We need a spill tray trolley for workshops that draw oil, coolant and water-based cleaner straight from the drum. Today the drum stands on a fixed tray and people carry cans across the floor, dripping all the way. I want one standard 200 litre steel drum (585 mm across, 880 mm high, up to 350 kg full) to stand upright on the trolley and go to the job. If the drum lets go completely, the trolley must hold all 200 litres, also on a floor that falls by 1 degree. Drips within 100 mm of a centred drum should be caught too. It must stay liquid-tight for years of indoor use. No strong acids or alkalis.

One person pushes it at walking pace over ordinary concrete, which can be 5 mm out under one wheel. Starting it fully loaded on the level should take no more than 250 N, with the hands 0.95 to 1.2 m above the floor. It has to pass a doorway 1 m wide and park in a bay 1.2 m long. Keep the surface the drum stands on below 650 mm, so people can reach the bungs. Drums come down off a hoist, not always level, and the trolley must stay put while that happens. For cleaning, one person lifts out whatever the drum stands on, without tools, so keep that under 20 kg. The empty trolley should stay under 90 kg so two people can get it off a pallet.

We expect to sell about 1,000 a year. It's a mid-priced product: cost matters, but not at the price of a leak or a bent deck. How it's made and who supplies what is up to you.

---

**What the drum asks for**

The heaviest drum is 350 kg. I design for 400 kg, or 4 kN, and want nothing to yield at 1.5 times that. A leak moves this load from the deck to the sump floor but doesn't add to it. With 88 kg of trolley, the wheels carry 4.9 kN. On a bad floor two diagonal wheels could take nearly all of it, 2.4 kN each with a centred drum. The heaviest drum standing in one corner could put about 2.8 kN on one wheel. The other cases are a drum landing on its edge and a 250 N push on the handle.

**Depth against floor area**

Catching drips 100 mm round a 585 mm drum needs at least 785 mm each way. A shallow sump, 250 mm deep, would need about 1,000 x 800 mm for 200 litres. With the handle behind it, that fills the whole 1.2 m bay, and it lengthens the span under the drum. I go deeper instead: 850 x 815 mm at the rim and 375 mm high. All four walls lean out by 7 degrees, so the opening is wider than the floor.

Inside, the sump measures 836 x 807 mm at the rim, 745 x 716 mm at the floor and 371 mm deep. That is 223 litres, less about 2 for the grating.

**A tray without a hole**

A moulded plastic tray would need a steel frame to carry the drum, so I make the sump itself the frame, in S235 sheet. Folding all four walls from one blank would save weld, but the last two folds need a punch taller than the 375 mm walls already standing. I fold only the floor and side walls, with two bends from edge to edge, and weld in two flat end walls. These stand 4 mm inside the body's ends, which leaves a ledge for a continuous fillet weld from outside.

The end walls are 3.04 mm sheet; in 4 mm they would add 4 kg and break the 90 kg limit. The floor and side walls have to be 4 mm, because of the castors.

No bolt pierces a wetted wall. Under each floor corner sits a welded 12.7 mm pad with four tapped M10 holes. An M10 x 16 bolt passes a 2 mm washer and the 3 mm castor plate, and enters the pad by 11 mm. The pads lie out at the foot of the walls, so wheel loads pass into the walls over a short stretch of floor.

A dense liquid filling the sump loads the floor hardest at the pads' inner corners. With 600 kg, 1.5 times my design load, I estimate about 340 MPa there in 3.04 mm sheet, well past the 235 MPa yield. Bending stress falls with the square of the thickness, so in 4 mm it is 340 x (3.04 / 4)², or about 196 MPa.

**A deck that drains and lifts out**

A loose 3 mm perforated plate, held at its two ends, fails: 4,000 x 757 / 4 over a section of 792 x 3² / 6 gives 637 MPa. A press-locked grating has its steel on edge. I buy the mat cut to size, with 24 bearing bars 40 x 2 mm and 18 cross bars 10 x 2 mm. With the load at mid-span and shared by the 17 bars under the drum, 4,000 x 757 / 4 / 533 / 17 gives 84 MPa, and the sag is about 1 mm.

A drum landing on its edge is harder. A 220 kg drum on one bar alone would give about 770 MPa, so the cross bars must spread it over several.

The bars rest on a folded 3.04 mm seat angle inside each end wall. With the drum pushed to one end, that seat takes 2.6 kN. Over the drum's width and a 27.6 mm lever this gives 80 MPa. Sheet of 2 mm would pass 180 MPa, and yield at 1.5 times the load.

The end walls stop the grating lengthwise, with 3.7 mm of play each way. Folded bands hang over the side walls and stop it sideways, with about 3 mm. Their tops fall inward, so drips on the edge run into the sump.

**Rolling straight, standing still**

Four swivel castors would let the trolley drift sideways. I put two fixed castors in front and two swivel castors under the handle, whose brakes lock both wheel and swivel. All are bought, with hard 150 mm polyamide wheels and a rating of 300 kg each, against about 280 kg in the worst case above.

A stiff frame round the rim would lift a wheel on uneven concrete. I leave the rim unframed and keep the seat angles clear of the side walls, so that the sump can twist. By my estimate its bare sheets need only about 90 N at a wheel to follow 5 mm, and the heaviest drum, centred, puts about 860 N on each.

**A handle clear of feet and drum**

The handle is a bent steel tube, 25.4 x 2.5 mm. Its legs lean back 9 degrees, and the top part leans 30 degrees more. That puts the grip's axis 125 mm behind the trailing brake pedals; with straight legs of the same height it would be about 50 mm.

At the upper bolts, 250 N x 556 mm shared by two legs gives about 80 MPa. Two M8 bolts a leg, 265 mm apart, take the moment into lugs welded outside the rear wall. The lugs reach from near the floor to near the seat angle, where the wall is held. Sleeves welded through the legs take the bolts' clamping force.

**Processes and finish at 1,000 a year**

This volume suits laser cutting, a press brake and MAG welding in jigs, without press tools of our own. All folds share one inside radius, 3.5 mm. The handle needs one bending die of 50 mm radius. The sump is powder coated. The grating and handle, which get scraped and gripped, are hot-dip galvanised after welding, so the mat is bought uncoated and the handle has open feet and a vent.

**Order of assembly**

1. Weld a seat angle to each end wall, then set the end walls into the body and weld the seams.
2. Weld on the pads and lugs. Leak test the bare sump, then coat it.
3. Bolt on the castors, turning each swivel fork to reach the bolt under its hood.
4. Set the handle's legs over the lugs, slip in the large washers and bolt up.
5. Band and galvanise the grating separately, then lay it in.

**Check against the brief**

- **Holds 200 litres:** met, 221 level and about 214 on a 1 degree fall towards a corner.
- **Liquid-tight:** every sump to be leak tested before coating. For years of use it isn't shown: the end walls' seams are welded from outside only, and coolant can sit in the gap inside. Before release that gap must be sealed, and the coat tested in coolant and cleaner.
- **Drips caught 100 mm round the drum:** met, 112 mm at the sides with the drum centred.
- **350 kg drum:** to be tested. The sums above hold, but they spread the load evenly along the seat angles, so I'll try the first sample with 600 kg, both centred and pushed to one end.
- **Drum landing on its edge:** missed near the sides, by my estimate. A 220 kg drum on one bar there may leave a slight set in the cross bars, and a 350 kg drum would bend them clearly. Hoisted drums don't always come level, so before release the grating must be stiffened, and tested, for 350 kg on one edge near a side, and still weigh under 20 kg.
- **Staying put:** missed if 350 kg lands on one edge at the front of the deck, 108 mm ahead of the wheels: 350 x 0.108 = 38 kg m, against about 88 x 0.32 = 28 from the trolley, so it tips. With the rear castors turned forward it tips at the rear too. Guides on the deck must keep the drum's edge within the wheels, and the rear castors must be locked trailing, as a push forward leaves them. Otherwise to be tested; both rear castors lock fully.
- **Drum upright on the move:** not shown. It stands loose, so a sudden stop from walking pace must be worked out.
- **5 mm uneven floor:** to be tested.
- **250 N to start:** to be tested. At 3% rolling resistance, 440 kg needs about 130 N with the castors trailing.
- **Hand height:** met, 1,065 mm.
- **1 m doorway:** met. The deck is 825 mm wide; with both pedals swung out to their widest it is 983 mm, which is tight.
- **1.2 m bay:** met, 1,050 mm.
- **Deck below 650 mm:** met, 573 mm.
- **Deck under 20 kg, no tools:** met as drawn, about 17.5 kg with its zinc; the stiffer grating, with the guides on it, is still to be weighed.
- **Under 90 kg empty:** met as drawn, about 88 kg; the stiffer grating and the guides must add less than 2 kg. Sheet at the thick end of its tolerance could use that up, so the first sample is to be weighed.
- **Mid price:** not costed; that needs quotes for 1,000 a year.

One more weak spot remains. The rear wall under the handle is only 3 mm thick, so I'll pull the first sample's handle with 375 N. The sump's floor is to be tested with 600 kg before release.

The model that follows doesn't have the new grating, the guides or the seal in the end walls' gaps.

design.py (build123d, millimetres) builds the pieces and their assembly, and ends with product, the parts list, where each made piece names the folder of its shop programs. Its other words: bodies: what moves as one, the first standing still; joins: how the copies of a body hold; joints: a tree, each at 0 in the pose drawn; loose: taken away before the rest moves; stops: copies that meet at the end of a range; rolls: how it runs on the floor; order: each copy with the way it comes from, and how far; show: about six seconds of the product at work; along: threaded on before the wire is fixed; prop: only held or worked on; carries: the load of its use; yearly: how many are made in a year; spec: the ratings, loads, sizes and flows of such a product; aside: pushed off its place meanwhile.

FILE: design.py
"""Mobile spill sump for one 200 litre drum: welded steel sump, loose grating, push handle, four castors."""
from math import cos, radians, sin, tan

from build123d import *


# Sump; its heights count from the underside of its floor. It holds 221 l to the rim, with the grating in
LENGTH, WIDTH, HEIGHT = 850, 815, 375  # the side walls rise to full height behind the grating's side bands
LEAN = 7  # of all four walls
SHEET, BEND_R = 3.04, 3.5  # 11 gauge; one radius for all bends
BODY_SHEET = 4  # floor and side walls; thinner sheet would yield at the castor pads' inner corners under 600 kg of liquid
WALL_SET = 4  # the end walls stand inside the body, which leaves a lip for the fillet weld
WALL_R = 3.6  # their lower corners clear the body's bends
SEAT_LENGTH, SEAT_WIDTH, SEAT_LEG = 776, 35, 30  # a seat angle on each end wall, clear of the side walls, so that the sump can twist on an uneven floor
CORNER_R = 2  # on the top corners of the sump and the lower ones of the side bands

# Grating: a stock press-locked mat, mesh 33 x 44, which is banded and then galvanised
MAT_LENGTH, MAT_WIDTH, GRATE_WIDTH = 816, 792, 825
DECK = HEIGHT + 5  # its top; the side bands just clear the walls' edges
BARS, BAR_PITCH, CROSS_BARS, CROSS_PITCH = 24, 33.3, 18, 44.4
BAR_THICK, BAR_DEPTH, CROSS_DEPTH = 2, 40, 10
BAND = 1.9  # 14 gauge
SKIRT = 25  # each side band hangs over its wall, and stops the grating sideways

# Handle
TUBE_D, TUBE_R = 25.4, 50
TUBE_WALL = 2.5
HANDLE_WIDTH, HANDLE_OFF = 500, 37  # between the legs' axes; from the sump's rim to them
HANDLE_LEAN, CRANK, CRANK_LENGTH = 9, 30, 150
KNEE = 385  # along the leg, above the rim
FOOT, HANDLE_HOLES = -350, (-325, -60)  # along the leg, below the rim; the feet stay open to drain
SLEEVE_D, SLEEVE_WALL, SLEEVE_LENGTH, SLEEVE_HOLE = 12.7, 1.9, 34, 13  # welded through the legs, so that no bolt crushes the tube
VENT_D = 10  # in the back of the grip, for the zinc bath
LUG_THICK, LUG_END, LUG_EDGE, LUG_R = 4.76, 22, 15, 10  # lugs on the rear wall
M8, M8_CLEAR, M8_WASHER = 8, 9, 1.6  # two bolts a leg, tightened to 14 Nm
LUG_WASHER_D, LUG_WASHER = 24, 2  # a large washer on each face of a lug spreads the clamping force over its coat

# Castors: catalogue size 150 x 46, height 180, top plate 135 x 110, holes on 105 x 80
CASTOR_X, CASTOR_Y, CASTOR_HEIGHT = 300, 301, 180
PLATE, PLATE_HOLES, PLATE_R, PRESSING = (135, 110), (105, 80), 8, 3
PAD_THICK = 12.7  # half-inch plate under each corner; its outer welds lie at the foot of the walls, which take the castor's load
M10, M10_PITCH, M10_CLEAR, M10_WASHER = 10, 1.5, 11, 2
WHEEL_D, WHEEL_WIDTH, RIM, WEB, WHEEL_R, HUB_D, HUB_LENGTH = 150, 46, 11, 20, 4, 40, 60
AXLE_D, AXLE_HEX, AXLE_HEAD = 12, 18, 7.5
BUSH_D, PLAY = 20, 0.2
FORK_WIDTH, WING_WIDTH, LEG_END, LEG_R = 67, 55, 58, 13
FIXED_LEG, PANEL = (42, 126), (54, 72)  # widths: a leg at foot and top; its raised panel at crown and root
TRAIL, FORK_TOP, SEAL_D, SEAL_HEIGHT = 54, 162, 76, 10
KINGPIN_D = 20
TAIL, BROW, NOSE = (-158, 133), (-75, FORK_TOP), (44, FORK_TOP)  # roof of the swivel fork
FORK_CHEEK = [(TAIL[0], 127), (-140, 119), (-73, 117), (-72, LEG_END), (-38, LEG_END), (NOSE[0], 157)]
HOOD_R, HOOD_SLOT, HOOD_SLOT_AT, HOOD_SCREW_D, HOOD_SCREW_AT = 4, (34, 8), 20, 12, -8
PIVOT, PIVOT_D, PEDAL_THROW = (-67, 148), 7, 8
PEDAL_TREAD = [(-188, 140), (-146, 126), (-140, 126)]
PEDAL_ARM = [(-146, 123), (-100, 123), (-59, 140), (-59, 156), (-76, 156), (-146, 126)]  # inside the hood
SHOE_D, SHOE_ANGLE = 8, 135  # brake shoe on the tread
SWIVELLED = (50, 30)

# Drum, the load
DRUM_D, DRUM_HEIGHT, CHIME, HOOP, HEAD_DEPTH = 574, 885, 10, 6, 14
DRUM_AT, BUNG_ANGLE, BUNG_AT, BUNG_D = (-35, 15), 25, 225, (70, 40)
DRUM_SHEET = 1

SLOPE = tan(radians(LEAN))
FLOOR_LENGTH, FLOOR_WIDTH = LENGTH - 2 * HEIGHT * SLOPE, WIDTH - 2 * HEIGHT * SLOPE
SEAT_HEIGHT = DECK - BAR_DEPTH
SUMP_Z = CASTOR_HEIGHT + PAD_THICK
AXLE_Z = WHEEL_D / 2
GRATE_LENGTH = MAT_LENGTH + 2 * BAND
BAND_TOP = (GRATE_WIDTH - MAT_WIDTH) / 2 / cos(radians(LEAN))
ON_BASE = (Align.CENTER, Align.CENTER, Align.MIN)


def up_wall(height):
    """Length along a leaning wall."""
    return height / cos(radians(LEAN))


def along(start, lean, length):
    """The point at a length from start, on a line that leans back from upright."""
    return start[0] - length * sin(radians(lean)), start[1] + length * cos(radians(lean))


def on_leg(length):
    """A point on the axis of a handle leg, from the rim of the rear wall."""
    return along((-HANDLE_OFF, 0), HANDLE_LEAN, length)


def folded(thick, *corners):
    """Section of a folded sheet; its outer face runs anticlockwise through the corners."""
    with BuildSketch() as section:
        with BuildLine():
            FilletPolyline(*corners, radius=BEND_R + thick)
            offset(amount=thick, side=Side.LEFT)
        make_face()
    return section.sketch


def acute_angle(thick, length, top, leg):
    """A strip along y, folded past square by the walls' lean; the origin is the middle of its heel."""
    with BuildPart() as strip:
        with BuildSketch(Plane.XZ):
            add(folded(thick, along((0, 0), -LEAN, -leg), (0, 0), (-top, 0)))
        extrude(amount=length / 2, both=True)
    return strip.part


def trapezoid(bottom, top, height):
    with BuildSketch() as outline:
        Polygon((-bottom / 2, 0), (bottom / 2, 0), (top / 2, height), (-top / 2, height), align=None)
    return outline.sketch


GRIP = along(on_leg(KNEE), HANDLE_LEAN + CRANK, CRANK_LENGTH)


def make_sump_body():
    with BuildPart() as body:
        with BuildSketch(Plane.YZ):
            add(folded(BODY_SHEET, (-WIDTH / 2, HEIGHT), (-FLOOR_WIDTH / 2, 0), (FLOOR_WIDTH / 2, 0), (WIDTH / 2, HEIGHT)))
        extrude(amount=LENGTH / 2 + SHEET, both=True)
        with BuildSketch(Plane.XZ):
            add(trapezoid(FLOOR_LENGTH, LENGTH + 2 * SHEET * SLOPE, HEIGHT + SHEET))
        extrude(amount=WIDTH, both=True, mode=Mode.INTERSECT)
        fillet(body.edges().filter_by_position(Axis.Z, HEIGHT, HEIGHT + SHEET).filter_by(Axis.X, reverse=True), CORNER_R)
    return body.part


def make_end_wall():
    """Lies flat, outer face up; the origin is the middle of its lower edge."""
    inset = 2 * up_wall(BODY_SHEET)
    with BuildPart() as wall:
        with BuildSketch() as outline:
            add(trapezoid(FLOOR_WIDTH + 2 * BODY_SHEET * SLOPE - inset, WIDTH - inset, up_wall(HEIGHT - BODY_SHEET)))
            fillet(outline.vertices().group_by(Axis.Y)[0], WALL_R)
            fillet(outline.vertices().group_by(Axis.Y)[-1], CORNER_R)
        extrude(amount=-SHEET)
    return wall.part


def make_seat_angle():
    return acute_angle(SHEET, SEAT_LENGTH, SEAT_WIDTH, SEAT_LEG)


def make_castor_pad():
    with BuildPart() as pad:
        with BuildSketch():
            RectangleRounded(*PLATE, PLATE_R)
        extrude(amount=PAD_THICK)
        # Tapped M10 for the 105 x 80 castor pattern, so that no bolt pierces the sump
        with Locations(Rot(180, 0, 0)), GridLocations(*PLATE_HOLES, 2, 2):
            CounterSinkHole(M10 / 2, M10_CLEAR / 2, counter_sink_angle=90)
    return pad.part


def make_handle_lug():
    """Lies flat; the origin is the rim of the rear wall."""
    low, high = on_leg(HANDLE_HOLES[0] - LUG_END), on_leg(HANDLE_HOLES[1] + LUG_END)
    with BuildPart() as lug:
        with BuildSketch() as outline:
            Polygon((-low[1] * SLOPE, low[1]), (-high[1] * SLOPE, high[1]),
                    (high[0] - LUG_EDGE, high[1]), (low[0] - LUG_EDGE, low[1]), align=None)
            fillet([row.sort_by(Axis.X)[0] for row in outline.vertices().group_by(Axis.Y)], LUG_R)
        extrude(amount=LUG_THICK)
        with Locations(*map(on_leg, HANDLE_HOLES)):
            Hole(M8_CLEAR / 2)
    return lug.part


def make_handle():
    """The origin is the middle of the rear wall's rim."""
    leg = [on_leg(FOOT), on_leg(KNEE), GRIP]
    with BuildPart() as handle:
        with BuildLine() as path:
            FilletPolyline(*[(x, -HANDLE_WIDTH / 2, z) for x, z in leg],
                           *[(x, HANDLE_WIDTH / 2, z) for x, z in leg[::-1]], radius=TUBE_R)
        with BuildSketch(Plane(path.wire() @ 0, z_dir=path.wire() % 0)):
            Circle(TUBE_D / 2)
            Circle(TUBE_D / 2 - TUBE_WALL, mode=Mode.SUBTRACT)
        sweep(path=path.wire())
        with BuildSketch(Plane.XZ), Locations(*map(on_leg, HANDLE_HOLES)):
            Circle(SLEEVE_HOLE / 2)
        extrude(amount=HANDLE_WIDTH, both=True, mode=Mode.SUBTRACT)
        with BuildSketch(Plane.YZ.offset(GRIP[0])), Locations((0, GRIP[1])):
            Circle(VENT_D / 2)
        extrude(amount=-TUBE_D, mode=Mode.SUBTRACT)
    return handle.part


def make_bolt_sleeve():
    with BuildPart() as sleeve:
        Cylinder(SLEEVE_D / 2, SLEEVE_LENGTH)
        Hole(SLEEVE_D / 2 - SLEEVE_WALL)
    return sleeve.part


def make_grating_mat():
    """The origin is the middle of its top. The cross bars run on to the side bands, so that the outer meshes drain too."""
    with BuildPart() as mat:
        with BuildSketch(), GridLocations(0, BAR_PITCH, 1, BARS):
            Rectangle(MAT_LENGTH, BAR_THICK)
        extrude(amount=-BAR_DEPTH)
        with BuildSketch(), GridLocations(CROSS_PITCH, 0, CROSS_BARS, 1):
            Rectangle(BAR_THICK, MAT_WIDTH)
        extrude(amount=-CROSS_DEPTH)
    return mat.part


def make_side_band():
    """Fitted with its skirt plumb, so that its top falls inward and sheds drips into the sump."""
    with BuildPart() as band:
        add(acute_angle(BAND, GRATE_LENGTH, BAND_TOP, SKIRT))
        fillet(band.edges().filter_by(lambda edge: edge.length < 2 * BAND).sort_by(Axis.Z)[:2], CORNER_R)
    return band.part


def make_end_band():
    with BuildPart() as band:
        with BuildSketch():
            Rectangle(MAT_WIDTH, BAR_DEPTH, align=(Align.CENTER, Align.MAX))
        extrude(amount=BAND / 2, both=True)
    return band.part


def top_plate():
    with BuildPart() as plate:
        with BuildSketch(Plane.XY.offset(CASTOR_HEIGHT)):
            RectangleRounded(*PLATE, PLATE_R)
            with GridLocations(*PLATE_HOLES, 2, 2):
                Circle(M10_CLEAR / 2, mode=Mode.SUBTRACT)
        extrude(amount=-PRESSING)
    return plate.part


def axle():
    """M12 bolt with its bush, and the locknut toward -y."""
    with BuildPart() as bolt:
        with BuildSketch(Plane.XZ.offset(FORK_WIDTH / 2)):
            RegularPolygon(AXLE_HEX / 2, 6, major_radius=False)
        extrude(amount=AXLE_HEAD)
        mirror(about=Plane.XZ)
        with BuildSketch(Plane.XZ):
            Circle(BUSH_D / 2)
        extrude(amount=FORK_WIDTH / 2, both=True)
        with BuildSketch(Plane.XZ):
            Circle(AXLE_D / 2)
        extrude(amount=FORK_WIDTH / 2 + AXLE_HEAD + PRESSING)
    return bolt.part


def make_wheel():
    half, tread, bore = WHEEL_WIDTH / 2, WHEEL_D / 2, BUSH_D / 2 + PLAY
    side = [(bore, HUB_LENGTH / 2), (HUB_D / 2 - WHEEL_R, HUB_LENGTH / 2), (HUB_D / 2, WEB / 2),
            (tread - RIM - WHEEL_R, WEB / 2), (tread - RIM, half), (tread, half)]
    with BuildPart() as wheel:
        with BuildSketch() as section:
            Polygon(*[(r, -y) for r, y in side], *side[::-1], align=None)
            fillet(section.vertices().filter_by_position(Axis.X, HUB_D / 2, tread), WHEEL_R)
        revolve(axis=Axis.Y)
    return wheel.part


def make_fixed_fork():
    """Pressed fork; each leg has a raised middle panel between two wings."""
    leg = [(0, FORK_WIDTH / 2), (PANEL[0] / 2, FORK_WIDTH / 2), (PANEL[1] / 2, WING_WIDTH / 2), (PLATE[0] / 2, WING_WIDTH / 2)]
    with BuildPart() as fork:
        with BuildSketch():
            Polygon(*[(x, y - PRESSING) for x, y in leg], *leg[::-1], align=None)
            mirror(about=Plane.YZ)
            mirror(about=Plane.XZ)
        extrude(amount=CASTOR_HEIGHT)
        with BuildSketch(Plane.XZ) as outline:
            with Locations((0, LEG_END)):
                add(trapezoid(*FIXED_LEG, CASTOR_HEIGHT - LEG_END))
            fillet(outline.vertices().group_by(Axis.Y)[0], LEG_R)
        extrude(amount=FORK_WIDTH, both=True, mode=Mode.INTERSECT)
        add(top_plate())
        with Locations((0, 0, AXLE_Z)):
            add(axle())
    return fork.part


def make_swivel_plate():
    """Top plate with the ball race and the riveted kingpin."""
    with BuildPart() as plate:
        add(top_plate())
        with Locations((0, 0, FORK_TOP)):
            Cylinder(SEAL_D / 2 - PRESSING, CASTOR_HEIGHT - FORK_TOP, align=ON_BASE)
        with Locations((0, 0, FORK_TOP - 2 * PRESSING - PLAY)):
            Cylinder(KINGPIN_D / 2, 3 * PRESSING, align=ON_BASE)
            Cylinder(KINGPIN_D, PRESSING, align=ON_BASE)
        with Locations((0, 0, FORK_TOP + PLAY + SEAL_HEIGHT)):
            Cone(SEAL_D / 2, SEAL_D / 2 + PRESSING, 2 * PRESSING, align=ON_BASE)
    return plate.part


def make_seal_ring():
    with BuildPart() as ring:
        with BuildSketch(Plane.XY.offset(FORK_TOP + PLAY)):
            Circle(SEAL_D / 2)
            Circle(SEAL_D / 2 - PRESSING, mode=Mode.SUBTRACT)
        extrude(amount=SEAL_HEIGHT)
    return ring.part


def fork_shell(inset):
    """Room under the swivel fork's roof, round at the nose."""
    half = FORK_WIDTH / 2 - inset
    with BuildPart() as shell:
        with BuildSketch(Plane.XZ):
            Polygon((TAIL[0], 0), (NOSE[0], 0), *[(x, z - inset) for x, z in (NOSE, BROW, TAIL)], align=None)
        extrude(amount=FORK_WIDTH, both=True)
        with BuildSketch(), Locations((NOSE[0] - FORK_WIDTH / 2, 0)):
            Circle(half)
            Rectangle(NOSE[0] - TAIL[0], 2 * half, align=(Align.MAX, Align.CENTER))
        extrude(amount=FORK_TOP, mode=Mode.INTERSECT)
    return shell.part


def make_swivel_fork():
    """Pressed fork that runs out backward into the hood over the brake."""
    with BuildPart() as fork:
        add(fork_shell(0))
        roof = fork.faces().filter_by(lambda face: face.normal_at().Z > 0.5)
        slope = roof.sort_by(Axis.X)[0]
        hood = Plane(slope.center(), x_dir=(0, 1, 0), z_dir=slope.normal_at())
        fillet(roof.edges().filter_by(Axis.Y, reverse=True), HOOD_R)
        add(fork_shell(PRESSING), mode=Mode.SUBTRACT)
        with BuildSketch(Plane.XZ) as cheek:
            Polygon(*FORK_CHEEK, NOSE, (TAIL[0], FORK_TOP), align=None)
            fillet(cheek.vertices().group_by(Axis.Y)[0], LEG_R)
            with Locations(PIVOT):
                Circle(PIVOT_D / 2 + PLAY, mode=Mode.SUBTRACT)
        extrude(amount=FORK_WIDTH, both=True, mode=Mode.INTERSECT)
        with Locations((0, 0, FORK_TOP)):
            Hole(KINGPIN_D / 2 + PLAY, depth=2 * PRESSING)
        # Slot and head of the brake's adjusting screw
        with BuildSketch(hood), Locations((0, HOOD_SLOT_AT)):
            SlotOverall(*HOOD_SLOT, rotation=90)
        extrude(amount=2 * PRESSING, both=True, mode=Mode.SUBTRACT)
        with Locations(hood * Pos(0, HOOD_SCREW_AT)):
            Cylinder(HOOD_SCREW_D / 2, PRESSING, align=ON_BASE)
        with Locations((-TRAIL, 0, AXLE_Z)):
            add(axle())
    return fork.part


def make_brake_pedal():
    half = FORK_WIDTH / 2 - PRESSING - PLAY
    on_tread = Vector(-TRAIL, AXLE_Z) + Vector((WHEEL_D + SHOE_D) / 2, 0).rotate(Axis.Z, SHOE_ANGLE)
    shoe = Vector(PIVOT) + (on_tread - Vector(PIVOT)).rotate(Axis.Z, -PEDAL_THROW)
    with BuildPart() as pedal:
        with BuildSketch(Plane.XZ.offset(half - PRESSING)):
            Polygon(*PEDAL_ARM, align=None)
        extrude(amount=PRESSING)
        with BuildSketch(Plane.XZ.offset(half)), Locations(PIVOT):
            Circle(PIVOT_D / 2)
        extrude(amount=PRESSING / 2)
        with BuildSketch(Plane.XZ):
            Polygon(*[(x, z - PRESSING) for x, z in PEDAL_TREAD], *PEDAL_TREAD[::-1], align=None)
            with Locations(shoe):
                Circle(SHOE_D / 2)
        extrude(amount=half)
        mirror(about=Plane.XZ)
    return pedal.part


def make_drum():
    """Tight-head steel drum with two rolling hoops and closures G2 and G3/4."""
    wall, head = DRUM_D / 2, DRUM_HEIGHT - HEAD_DEPTH
    hoops = [(wall + out, k * DRUM_HEIGHT / 3 + up) for k in (1, 2) for out, up in ((0, -3 * HOOP), (HOOP, 0), (0, 3 * HOOP))]
    with BuildPart() as drum:
        with BuildSketch(Plane.XZ):
            with BuildLine():
                FilletPolyline((wall, CHIME / 2), *hoops, (wall, DRUM_HEIGHT - CHIME / 2), radius=2 * HOOP)
                offset(amount=DRUM_SHEET, side=Side.LEFT)
            make_face()
            with Locations((0, HEAD_DEPTH), (0, head)):
                Rectangle(wall, DRUM_SHEET, align=(Align.MIN, Align.MAX))
            with Locations((wall + 2, CHIME / 2), (wall + 2, DRUM_HEIGHT - CHIME / 2)):
                Circle(CHIME / 2)
        revolve(axis=Axis.Z)
        for x, d in zip((BUNG_AT, -BUNG_AT), BUNG_D):
            with Locations((x, 0, head)):
                Cylinder(d / 2, HEAD_DEPTH - 1, align=ON_BASE)
    return drum.part


def make_bolt(d, length, flats, head):
    with BuildPart() as bolt:
        with BuildSketch():
            RegularPolygon(flats / 2, 6, major_radius=False)
        extrude(amount=head)
        with BuildSketch():
            Circle(d / 2)
        extrude(amount=-length)
    return bolt.part


def make_washer(bore, outside, thick):
    with BuildPart() as washer:
        Cylinder(outside / 2, thick, align=ON_BASE)
        Hole(bore / 2)
    return washer.part


def make_locknut(d, flats, hexagon, height):
    with BuildPart() as nut:
        with BuildSketch():
            RegularPolygon(flats / 2, 6, major_radius=False)
        extrude(amount=hexagon)
        Cylinder((flats - 1) / 2, height, align=ON_BASE)
        Hole(d / 2)
    return nut.part


sump = Pos(0, 0, SUMP_Z)
ends = [sump * Rot(0, 0, turn) for turn in (0, 180)]  # front, rear
rim = sump * Pos(-LENGTH / 2 + WALL_SET, 0, HEIGHT)
deck = sump * Pos(0, 0, DECK)
fixed = [Pos(CASTOR_X, -CASTOR_Y) * Rot(0, 0, 180), Pos(CASTOR_X, CASTOR_Y)]
swivels = [Pos(-CASTOR_X, y) for y in (-CASTOR_Y, CASTOR_Y)]
forks = [place * Rot(0, 0, turn) for place, turn in zip(swivels, SWIVELLED)]
wheels = [place * Pos(0, 0, AXLE_Z) for place in fixed] + [place * Pos(-TRAIL, 0, AXLE_Z) for place in forks]
castor_holes = [place * hole * Pos(0, 0, CASTOR_HEIGHT - PRESSING) * Rot(180, 0, 0)
                for place in fixed + swivels for hole in GridLocations(*PLATE_HOLES, 2, 2)]
# On the outer end of each sleeve, z outward
leg_holes = [rim * Pos(x, side * (HANDLE_WIDTH + SLEEVE_LENGTH) / 2, z) * Rot(-side * 90, 0, 0)
             for side in (-1, 1) for x, z in map(on_leg, HANDLE_HOLES)]
# On the inner end of each sleeve and on the back of the lug there, z inward
sleeve_ends = [place * Pos(0, 0, -SLEEVE_LENGTH) * Rot(180, 0, 0) for place in leg_holes]
lug_backs = [place * Pos(0, 0, LUG_WASHER + LUG_THICK) for place in sleeve_ends]

if __name__ == "__main__":
    wall, seat, pad, lug, sleeve = make_end_wall(), make_seat_angle(), make_castor_pad(), make_handle_lug(), make_bolt_sleeve()
    side_band, end_band = make_side_band(), make_end_band()
    wheel, fixed_fork = make_wheel(), make_fixed_fork()
    plate, seal, fork, pedal = make_swivel_plate(), make_seal_ring(), make_swivel_fork(), make_brake_pedal()
    castor_bolt, castor_washer = make_bolt(M10, 16, 16, 6.4), make_washer(10.5, 20, M10_WASHER)
    handle_bolt, handle_washer, locknut = make_bolt(M8, 60, 13, 5.3), make_washer(8.4, 16, M8_WASHER), make_locknut(M8, 13, 6.8, 9.2)
    lug_washer = make_washer(8.4, LUG_WASHER_D, LUG_WASHER)
    wall_x, lug_y = FLOOR_LENGTH / 2 - WALL_SET, (HANDLE_WIDTH - SLEEVE_LENGTH) / 2 - LUG_WASHER
    assembly = Compound(children=[
        sump * make_sump_body(),  # Sump body-1
        *[end * Pos(wall_x + BODY_SHEET * SLOPE, 0, BODY_SHEET) * Rot(0, 90 + LEAN, 0) * Rot(0, 0, 90) * wall for end in ends],  # End wall
        *[end * Pos(wall_x + SEAT_HEIGHT * SLOPE - up_wall(SHEET), 0, SEAT_HEIGHT) * seat for end in ends],  # Seat angle
        *[place * Pos(0, 0, CASTOR_HEIGHT) * pad for place in fixed + swivels],  # Castor pad
        *[rim * Pos(0, y, 0) * Rot(90, 0, 0) * lug for y in (LUG_THICK - lug_y, lug_y)],  # Handle lug
        rim * make_handle(),  # Handle-1
        *[place * Pos(0, 0, -SLEEVE_LENGTH / 2) * sleeve for place in leg_holes],  # Bolt sleeve
        *[place * Pos(0, 0, M8_WASHER) * handle_bolt for place in leg_holes],  # Handle bolt
        *[place * handle_washer for place in leg_holes],  # Handle washer
        *[place * lug_washer for place in sleeve_ends + lug_backs],  # Lug washer
        *[place * Pos(0, 0, LUG_WASHER) * locknut for place in lug_backs],  # Locknut
        deck * make_grating_mat(),  # Grating mat-1
        *[deck * Rot(0, 0, turn) * Pos(GRATE_WIDTH / 2, 0, 0) * Rot(0, -LEAN, 0) * side_band for turn in (-90, 90)],  # Side band
        *[deck * place * Rot(90, 90, 0) * end_band for place in GridLocations(MAT_LENGTH + BAND, 0, 2, 1)],  # End band
        *[place * fixed_fork for place in fixed],  # Fixed fork
        *[place * wheel for place in wheels[:2]],  # Fixed wheel
        *[place * plate for place in swivels],  # Swivel plate
        *[place * seal for place in swivels],  # Seal ring
        *[place * fork for place in forks],  # Swivel fork
        *[place * pedal for place in forks],  # Brake pedal
        *[place * wheel for place in wheels[2:]],  # Swivel wheel
        *[place * castor_washer for place in castor_holes],  # Castor washer
        *[place * Pos(0, 0, M10_WASHER) * castor_bolt for place in castor_holes],  # Castor bolt, thread lock
        deck * Pos(*DRUM_AT) * Rot(0, 0, BUNG_ANGLE) * make_drum(),  # Drum-1
    ])


def copies(name, count):
    return [f"{name}-{n + 1}" for n in range(count)]


def made(folder, finish):
    return {"folder": folder, "material": "mild steel S235", "finish": finish}

def hinge(name, on, moves, place, axis, **more):
    return {"name": name, "type": "hinge", "on": on, "moves": moves, "at": list(place.position),
            "axis": list((place * Pos(axis)).position - place.position), **more}


def put(names, way, travel):
    return {"put": names, "from": way, "travel": travel}


BLUE, ZINC, NYLON = "#1050d0 paint", "zinc steel", "#dedacb plastic"  # the blue is a powder coat
FIXED_CASTOR = "fixed castor, polyamide wheel 150, plate 135 x 110, 300 kg"
SWIVEL_CASTOR = "swivel castor with total-lock brake, polyamide wheel 150, plate 135 x 110, 300 kg"

GRATING_MAT = f"press-locked grating mat, uncoated, bearing bars {BAR_DEPTH} x {BAR_THICK}, cross bars {CROSS_DEPTH} x {BAR_THICK}, mesh 33 x 44, cut to size"
UP, DOWN, FRONT, REAR, NEAR, FAR = [0, 0, 1], [0, 0, -1], [1, 0, 0], [-1, 0, 0], [0, -1, 0], [0, 1, 0]
side_bands, end_bands = copies("Side band", 2), copies("End band", 2)
SIDES = ((1, "near"), (2, "far"))
SWIVEL_PARTS = ("Swivel plate", "Seal ring", "Swivel fork", "Brake pedal", "Swivel wheel")
CASTOR_FIXINGS, UNDER_HOOD = ("Castor washer", "Castor bolt, thread lock"), (9, 13)

product = {
    "name": "Spill tray trolley",
    "yearly": 1000,
    "pieces": {
        "Sump body": made("sump_body", BLUE),
        "End wall": made("end_wall", BLUE),
        "Seat angle": made("seat_angle", BLUE),
        "Castor pad": made("castor_pad", BLUE),
        "Handle lug": made("handle_lug", BLUE),
        "Handle": made("handle", ZINC),
        "Bolt sleeve": made("bolt_sleeve", ZINC),
        "Side band": made("side_band", ZINC),
        "End band": made("end_band", ZINC),
        # The mat gets its zinc with the bands, after welding
        "Grating mat": {"bought": GRATING_MAT, "finish": ZINC, "material": "mild steel S235", "grams": 14400},
        "Fixed fork": {"bought": FIXED_CASTOR, "finish": ZINC, "material": "steel", "grams": 1000},
        "Fixed wheel": {"bought": FIXED_CASTOR, "finish": NYLON, "material": "PA6", "grams": 500},
        "Swivel plate": {"bought": SWIVEL_CASTOR, "finish": ZINC, "material": "steel", "grams": 650},
        "Seal ring": {"bought": SWIVEL_CASTOR, "finish": "#8c1428 plastic", "material": "PA6", "grams": 10},
        "Swivel fork": {"bought": SWIVEL_CASTOR, "finish": ZINC, "material": "steel", "grams": 900},
        "Brake pedal": {"bought": SWIVEL_CASTOR, "finish": ZINC, "material": "steel", "grams": 170},
        "Swivel wheel": {"bought": SWIVEL_CASTOR, "finish": NYLON, "material": "PA6", "grams": 500},
        "Castor bolt, thread lock": {"bought": "ISO4017 M10x16"},
        "Castor washer": {"bought": "ISO7089 M10"},
        "Handle bolt": {"bought": "ISO4017 M8x60"},
        "Handle washer": {"bought": "ISO7089 M8"},
        "Lug washer": {"bought": "large washer ISO 7093-1 M8", "finish": ZINC, "material": "steel", "grams": 6},
        "Locknut": {"bought": "ISO7040 M8"},
        # The user's drum, not sold with the trolley; its mass is the empty one
        "Drum": {"bought": "tight-head steel drum 200 l", "prop": True, "finish": "#2fa8a0 paint", "material": "steel", "grams": 17000},
    },
    "bodies": {
        "sump": [],
        "grating": ["Grating mat-1", *side_bands, *end_bands],
        "drum": ["Drum-1"],
        **{f"{side} front wheel": [f"Fixed wheel-{n}"] for n, side in SIDES},
        **{f"{side} fork": [f"Swivel fork-{n}"] for n, side in SIDES},
        **{f"{side} pedal": [f"Brake pedal-{n}"] for n, side in SIDES},
        **{f"{side} rear wheel": [f"Swivel wheel-{n}"] for n, side in SIDES},
    },
    "joins": [
        # MAG welds; those round the end walls are continuous and leak tested, and those round the pads and seat angles seal their laps
        *[[piece, "Sump body-1", "weld"] for piece in copies("End wall", 2) + copies("Castor pad", 4)],
        *[[f"Seat angle-{n}", f"End wall-{n}", "weld"] for n in (1, 2)],
        *[[piece, "End wall-2", "weld"] for piece in copies("Handle lug", 2)],
        *[[piece, "Handle-1", "weld"] for piece in copies("Bolt sleeve", 4)],
        # MAG tacks at the bars' ends, and at the four corners
        *[[band, "Grating mat-1", "weld"] for band in end_bands + side_bands],
        *[[band, other, "weld"] for band in side_bands for other in end_bands],
    ],
    "joints": [
        # Drum and grating only stand there and lift right off, the drum first; the ranges are the start of that lift
        {"name": "lift grating", "type": "slide", "on": "sump", "moves": "grating", "at": list(deck.position),
         "axis": UP, "range": [0, 150], "loose": True},
        {"name": "lift drum", "type": "slide", "on": "grating", "moves": "drum", "at": [*DRUM_AT, SUMP_Z + DECK],
         "axis": UP, "range": [0, 200], "loose": True},
        *[hinge(f"{side} front axle", "sump", f"{side} front wheel", wheels[n - 1], FAR) for n, side in SIDES],
        *[hinge(f"{side} swivel", "sump", f"{side} fork", forks[n - 1] * Pos(0, 0, FORK_TOP), UP) for n, side in SIDES],
        *[hinge(f"{side} rear axle", f"{side} fork", f"{side} rear wheel", wheels[n + 1], FAR) for n, side in SIDES],
        # An over-centre cam inside the bought castor holds the pedal down, and locks the swivel as well as the wheel
        *[hinge(f"{side} brake", f"{side} fork", f"{side} pedal", forks[n - 1] * Pos(PIVOT[0], 0, PIVOT[1]), NEAR,
                range=[0, PEDAL_THROW], holds_by=[f"Brake pedal-{n}", f"Swivel fork-{n}"]) for n, side in SIDES],
    ],
    "stops": [{"joint": f"{side} brake", "at": PEDAL_THROW, "between": [f"Brake pedal-{n}", f"Swivel wheel-{n}"]} for n, side in SIDES],
    "rolls": {"along": FRONT, "wheels": [*[[f"{side} front axle", f"Fixed wheel-{n}"] for n, side in SIDES],
                                         *[[f"{side} rear axle", f"Swivel wheel-{n}"] for n, side in SIDES]]},
    "order": [
        {"put": ["Sump body-1"]},
        {"group": "front wall", "steps": [{"put": ["End wall-1"]}, put(["Seat angle-1"], REAR, 50)]},
        {"group": "rear wall", "steps": [{"put": ["End wall-2"]}, put(["Seat angle-2"], FRONT, 50)]},
        put(["@front wall"], FRONT, 100),
        put(["@rear wall"], REAR, 100),
        put(copies("Castor pad", 4), DOWN, 50),
        put(copies("Handle lug", 2), REAR, 100),
        # The welded sump is leak tested and coated before anything is bolted on
        *[put([f"Fixed fork-{n}", f"Fixed wheel-{n}"], DOWN, 100) for n in (1, 2)],
        *[put([f"{part}-{n}" for part in SWIVEL_PARTS], DOWN, 100) for n in (1, 2)],
        *[put([f"{kind}-{n}" for n in range(1, len(castor_holes) + 1) if n not in UNDER_HOOD], DOWN, 30) for kind in CASTOR_FIXINGS],
        *[{**put([f"{kind}-{hole}"], DOWN, 30), "aside": {f"{part}-{n}": [36, -48, 0] for part in SWIVEL_PARTS[2:]}}
          for n, hole in enumerate(UNDER_HOOD, 1) for kind in CASTOR_FIXINGS],
        {"group": "handle", "steps": [{"put": ["Handle-1"]}, put(copies("Bolt sleeve", 4), NEAR, 40)]},
        # The legs go over the lugs with room to spare, and the washers that slip in between take it up
        put(["@handle"], REAR, 100),
        put(copies("Lug washer", 4), REAR, 60),
        *[put([f"Lug washer-{n}" for n in numbers], way, 30) for numbers, way in (((5, 6), FAR), ((7, 8), NEAR))],
        *[put([f"Handle washer-{n}" for n in numbers], way, 30) for numbers, way in (((1, 2), NEAR), ((3, 4), FAR))],
        *[put([f"Handle bolt-{n}" for n in numbers], way, 70) for numbers, way in (((1, 2), NEAR), ((3, 4), FAR))],
        *[put([f"Locknut-{n}" for n in numbers], way, 30) for numbers, way in (((1, 2), FAR), ((3, 4), NEAR))],
        {"group": "grating", "steps": [{"put": ["Grating mat-1"]}, put(["End band-1"], REAR, 30), put(["End band-2"], FRONT, 30),
                                       put(["Side band-1"], NEAR, 30), put(["Side band-2"], FAR, 30)]},
        put(["@grating"], UP, 100),
        put(["Drum-1"], UP, 100),
    ],
    "show": [
        {"move": {"near swivel": -SWIVELLED[0], "far swivel": -SWIVELLED[1]}, "seconds": 0.8},
        {"move": {"roll": 500}, "seconds": 2},
        {"move": {"near brake": PEDAL_THROW, "far brake": PEDAL_THROW}, "seconds": 0.6},
        {"move": {"lift drum": 200}, "seconds": 1.3},
        {"move": {"lift grating": 150}, "seconds": 1.3},
    ],
    "carries": [{"on": ["Drum-1"], "newtons": 4000}],
    "spec": {"size": [1020, 815, 1130], "grams": 86000,
             "loads": [{"on": "Handle-1", "newtons": 250, "way": FRONT, "at": list((rim * Pos(GRIP[0], 0, GRIP[1])).position)}]},
}
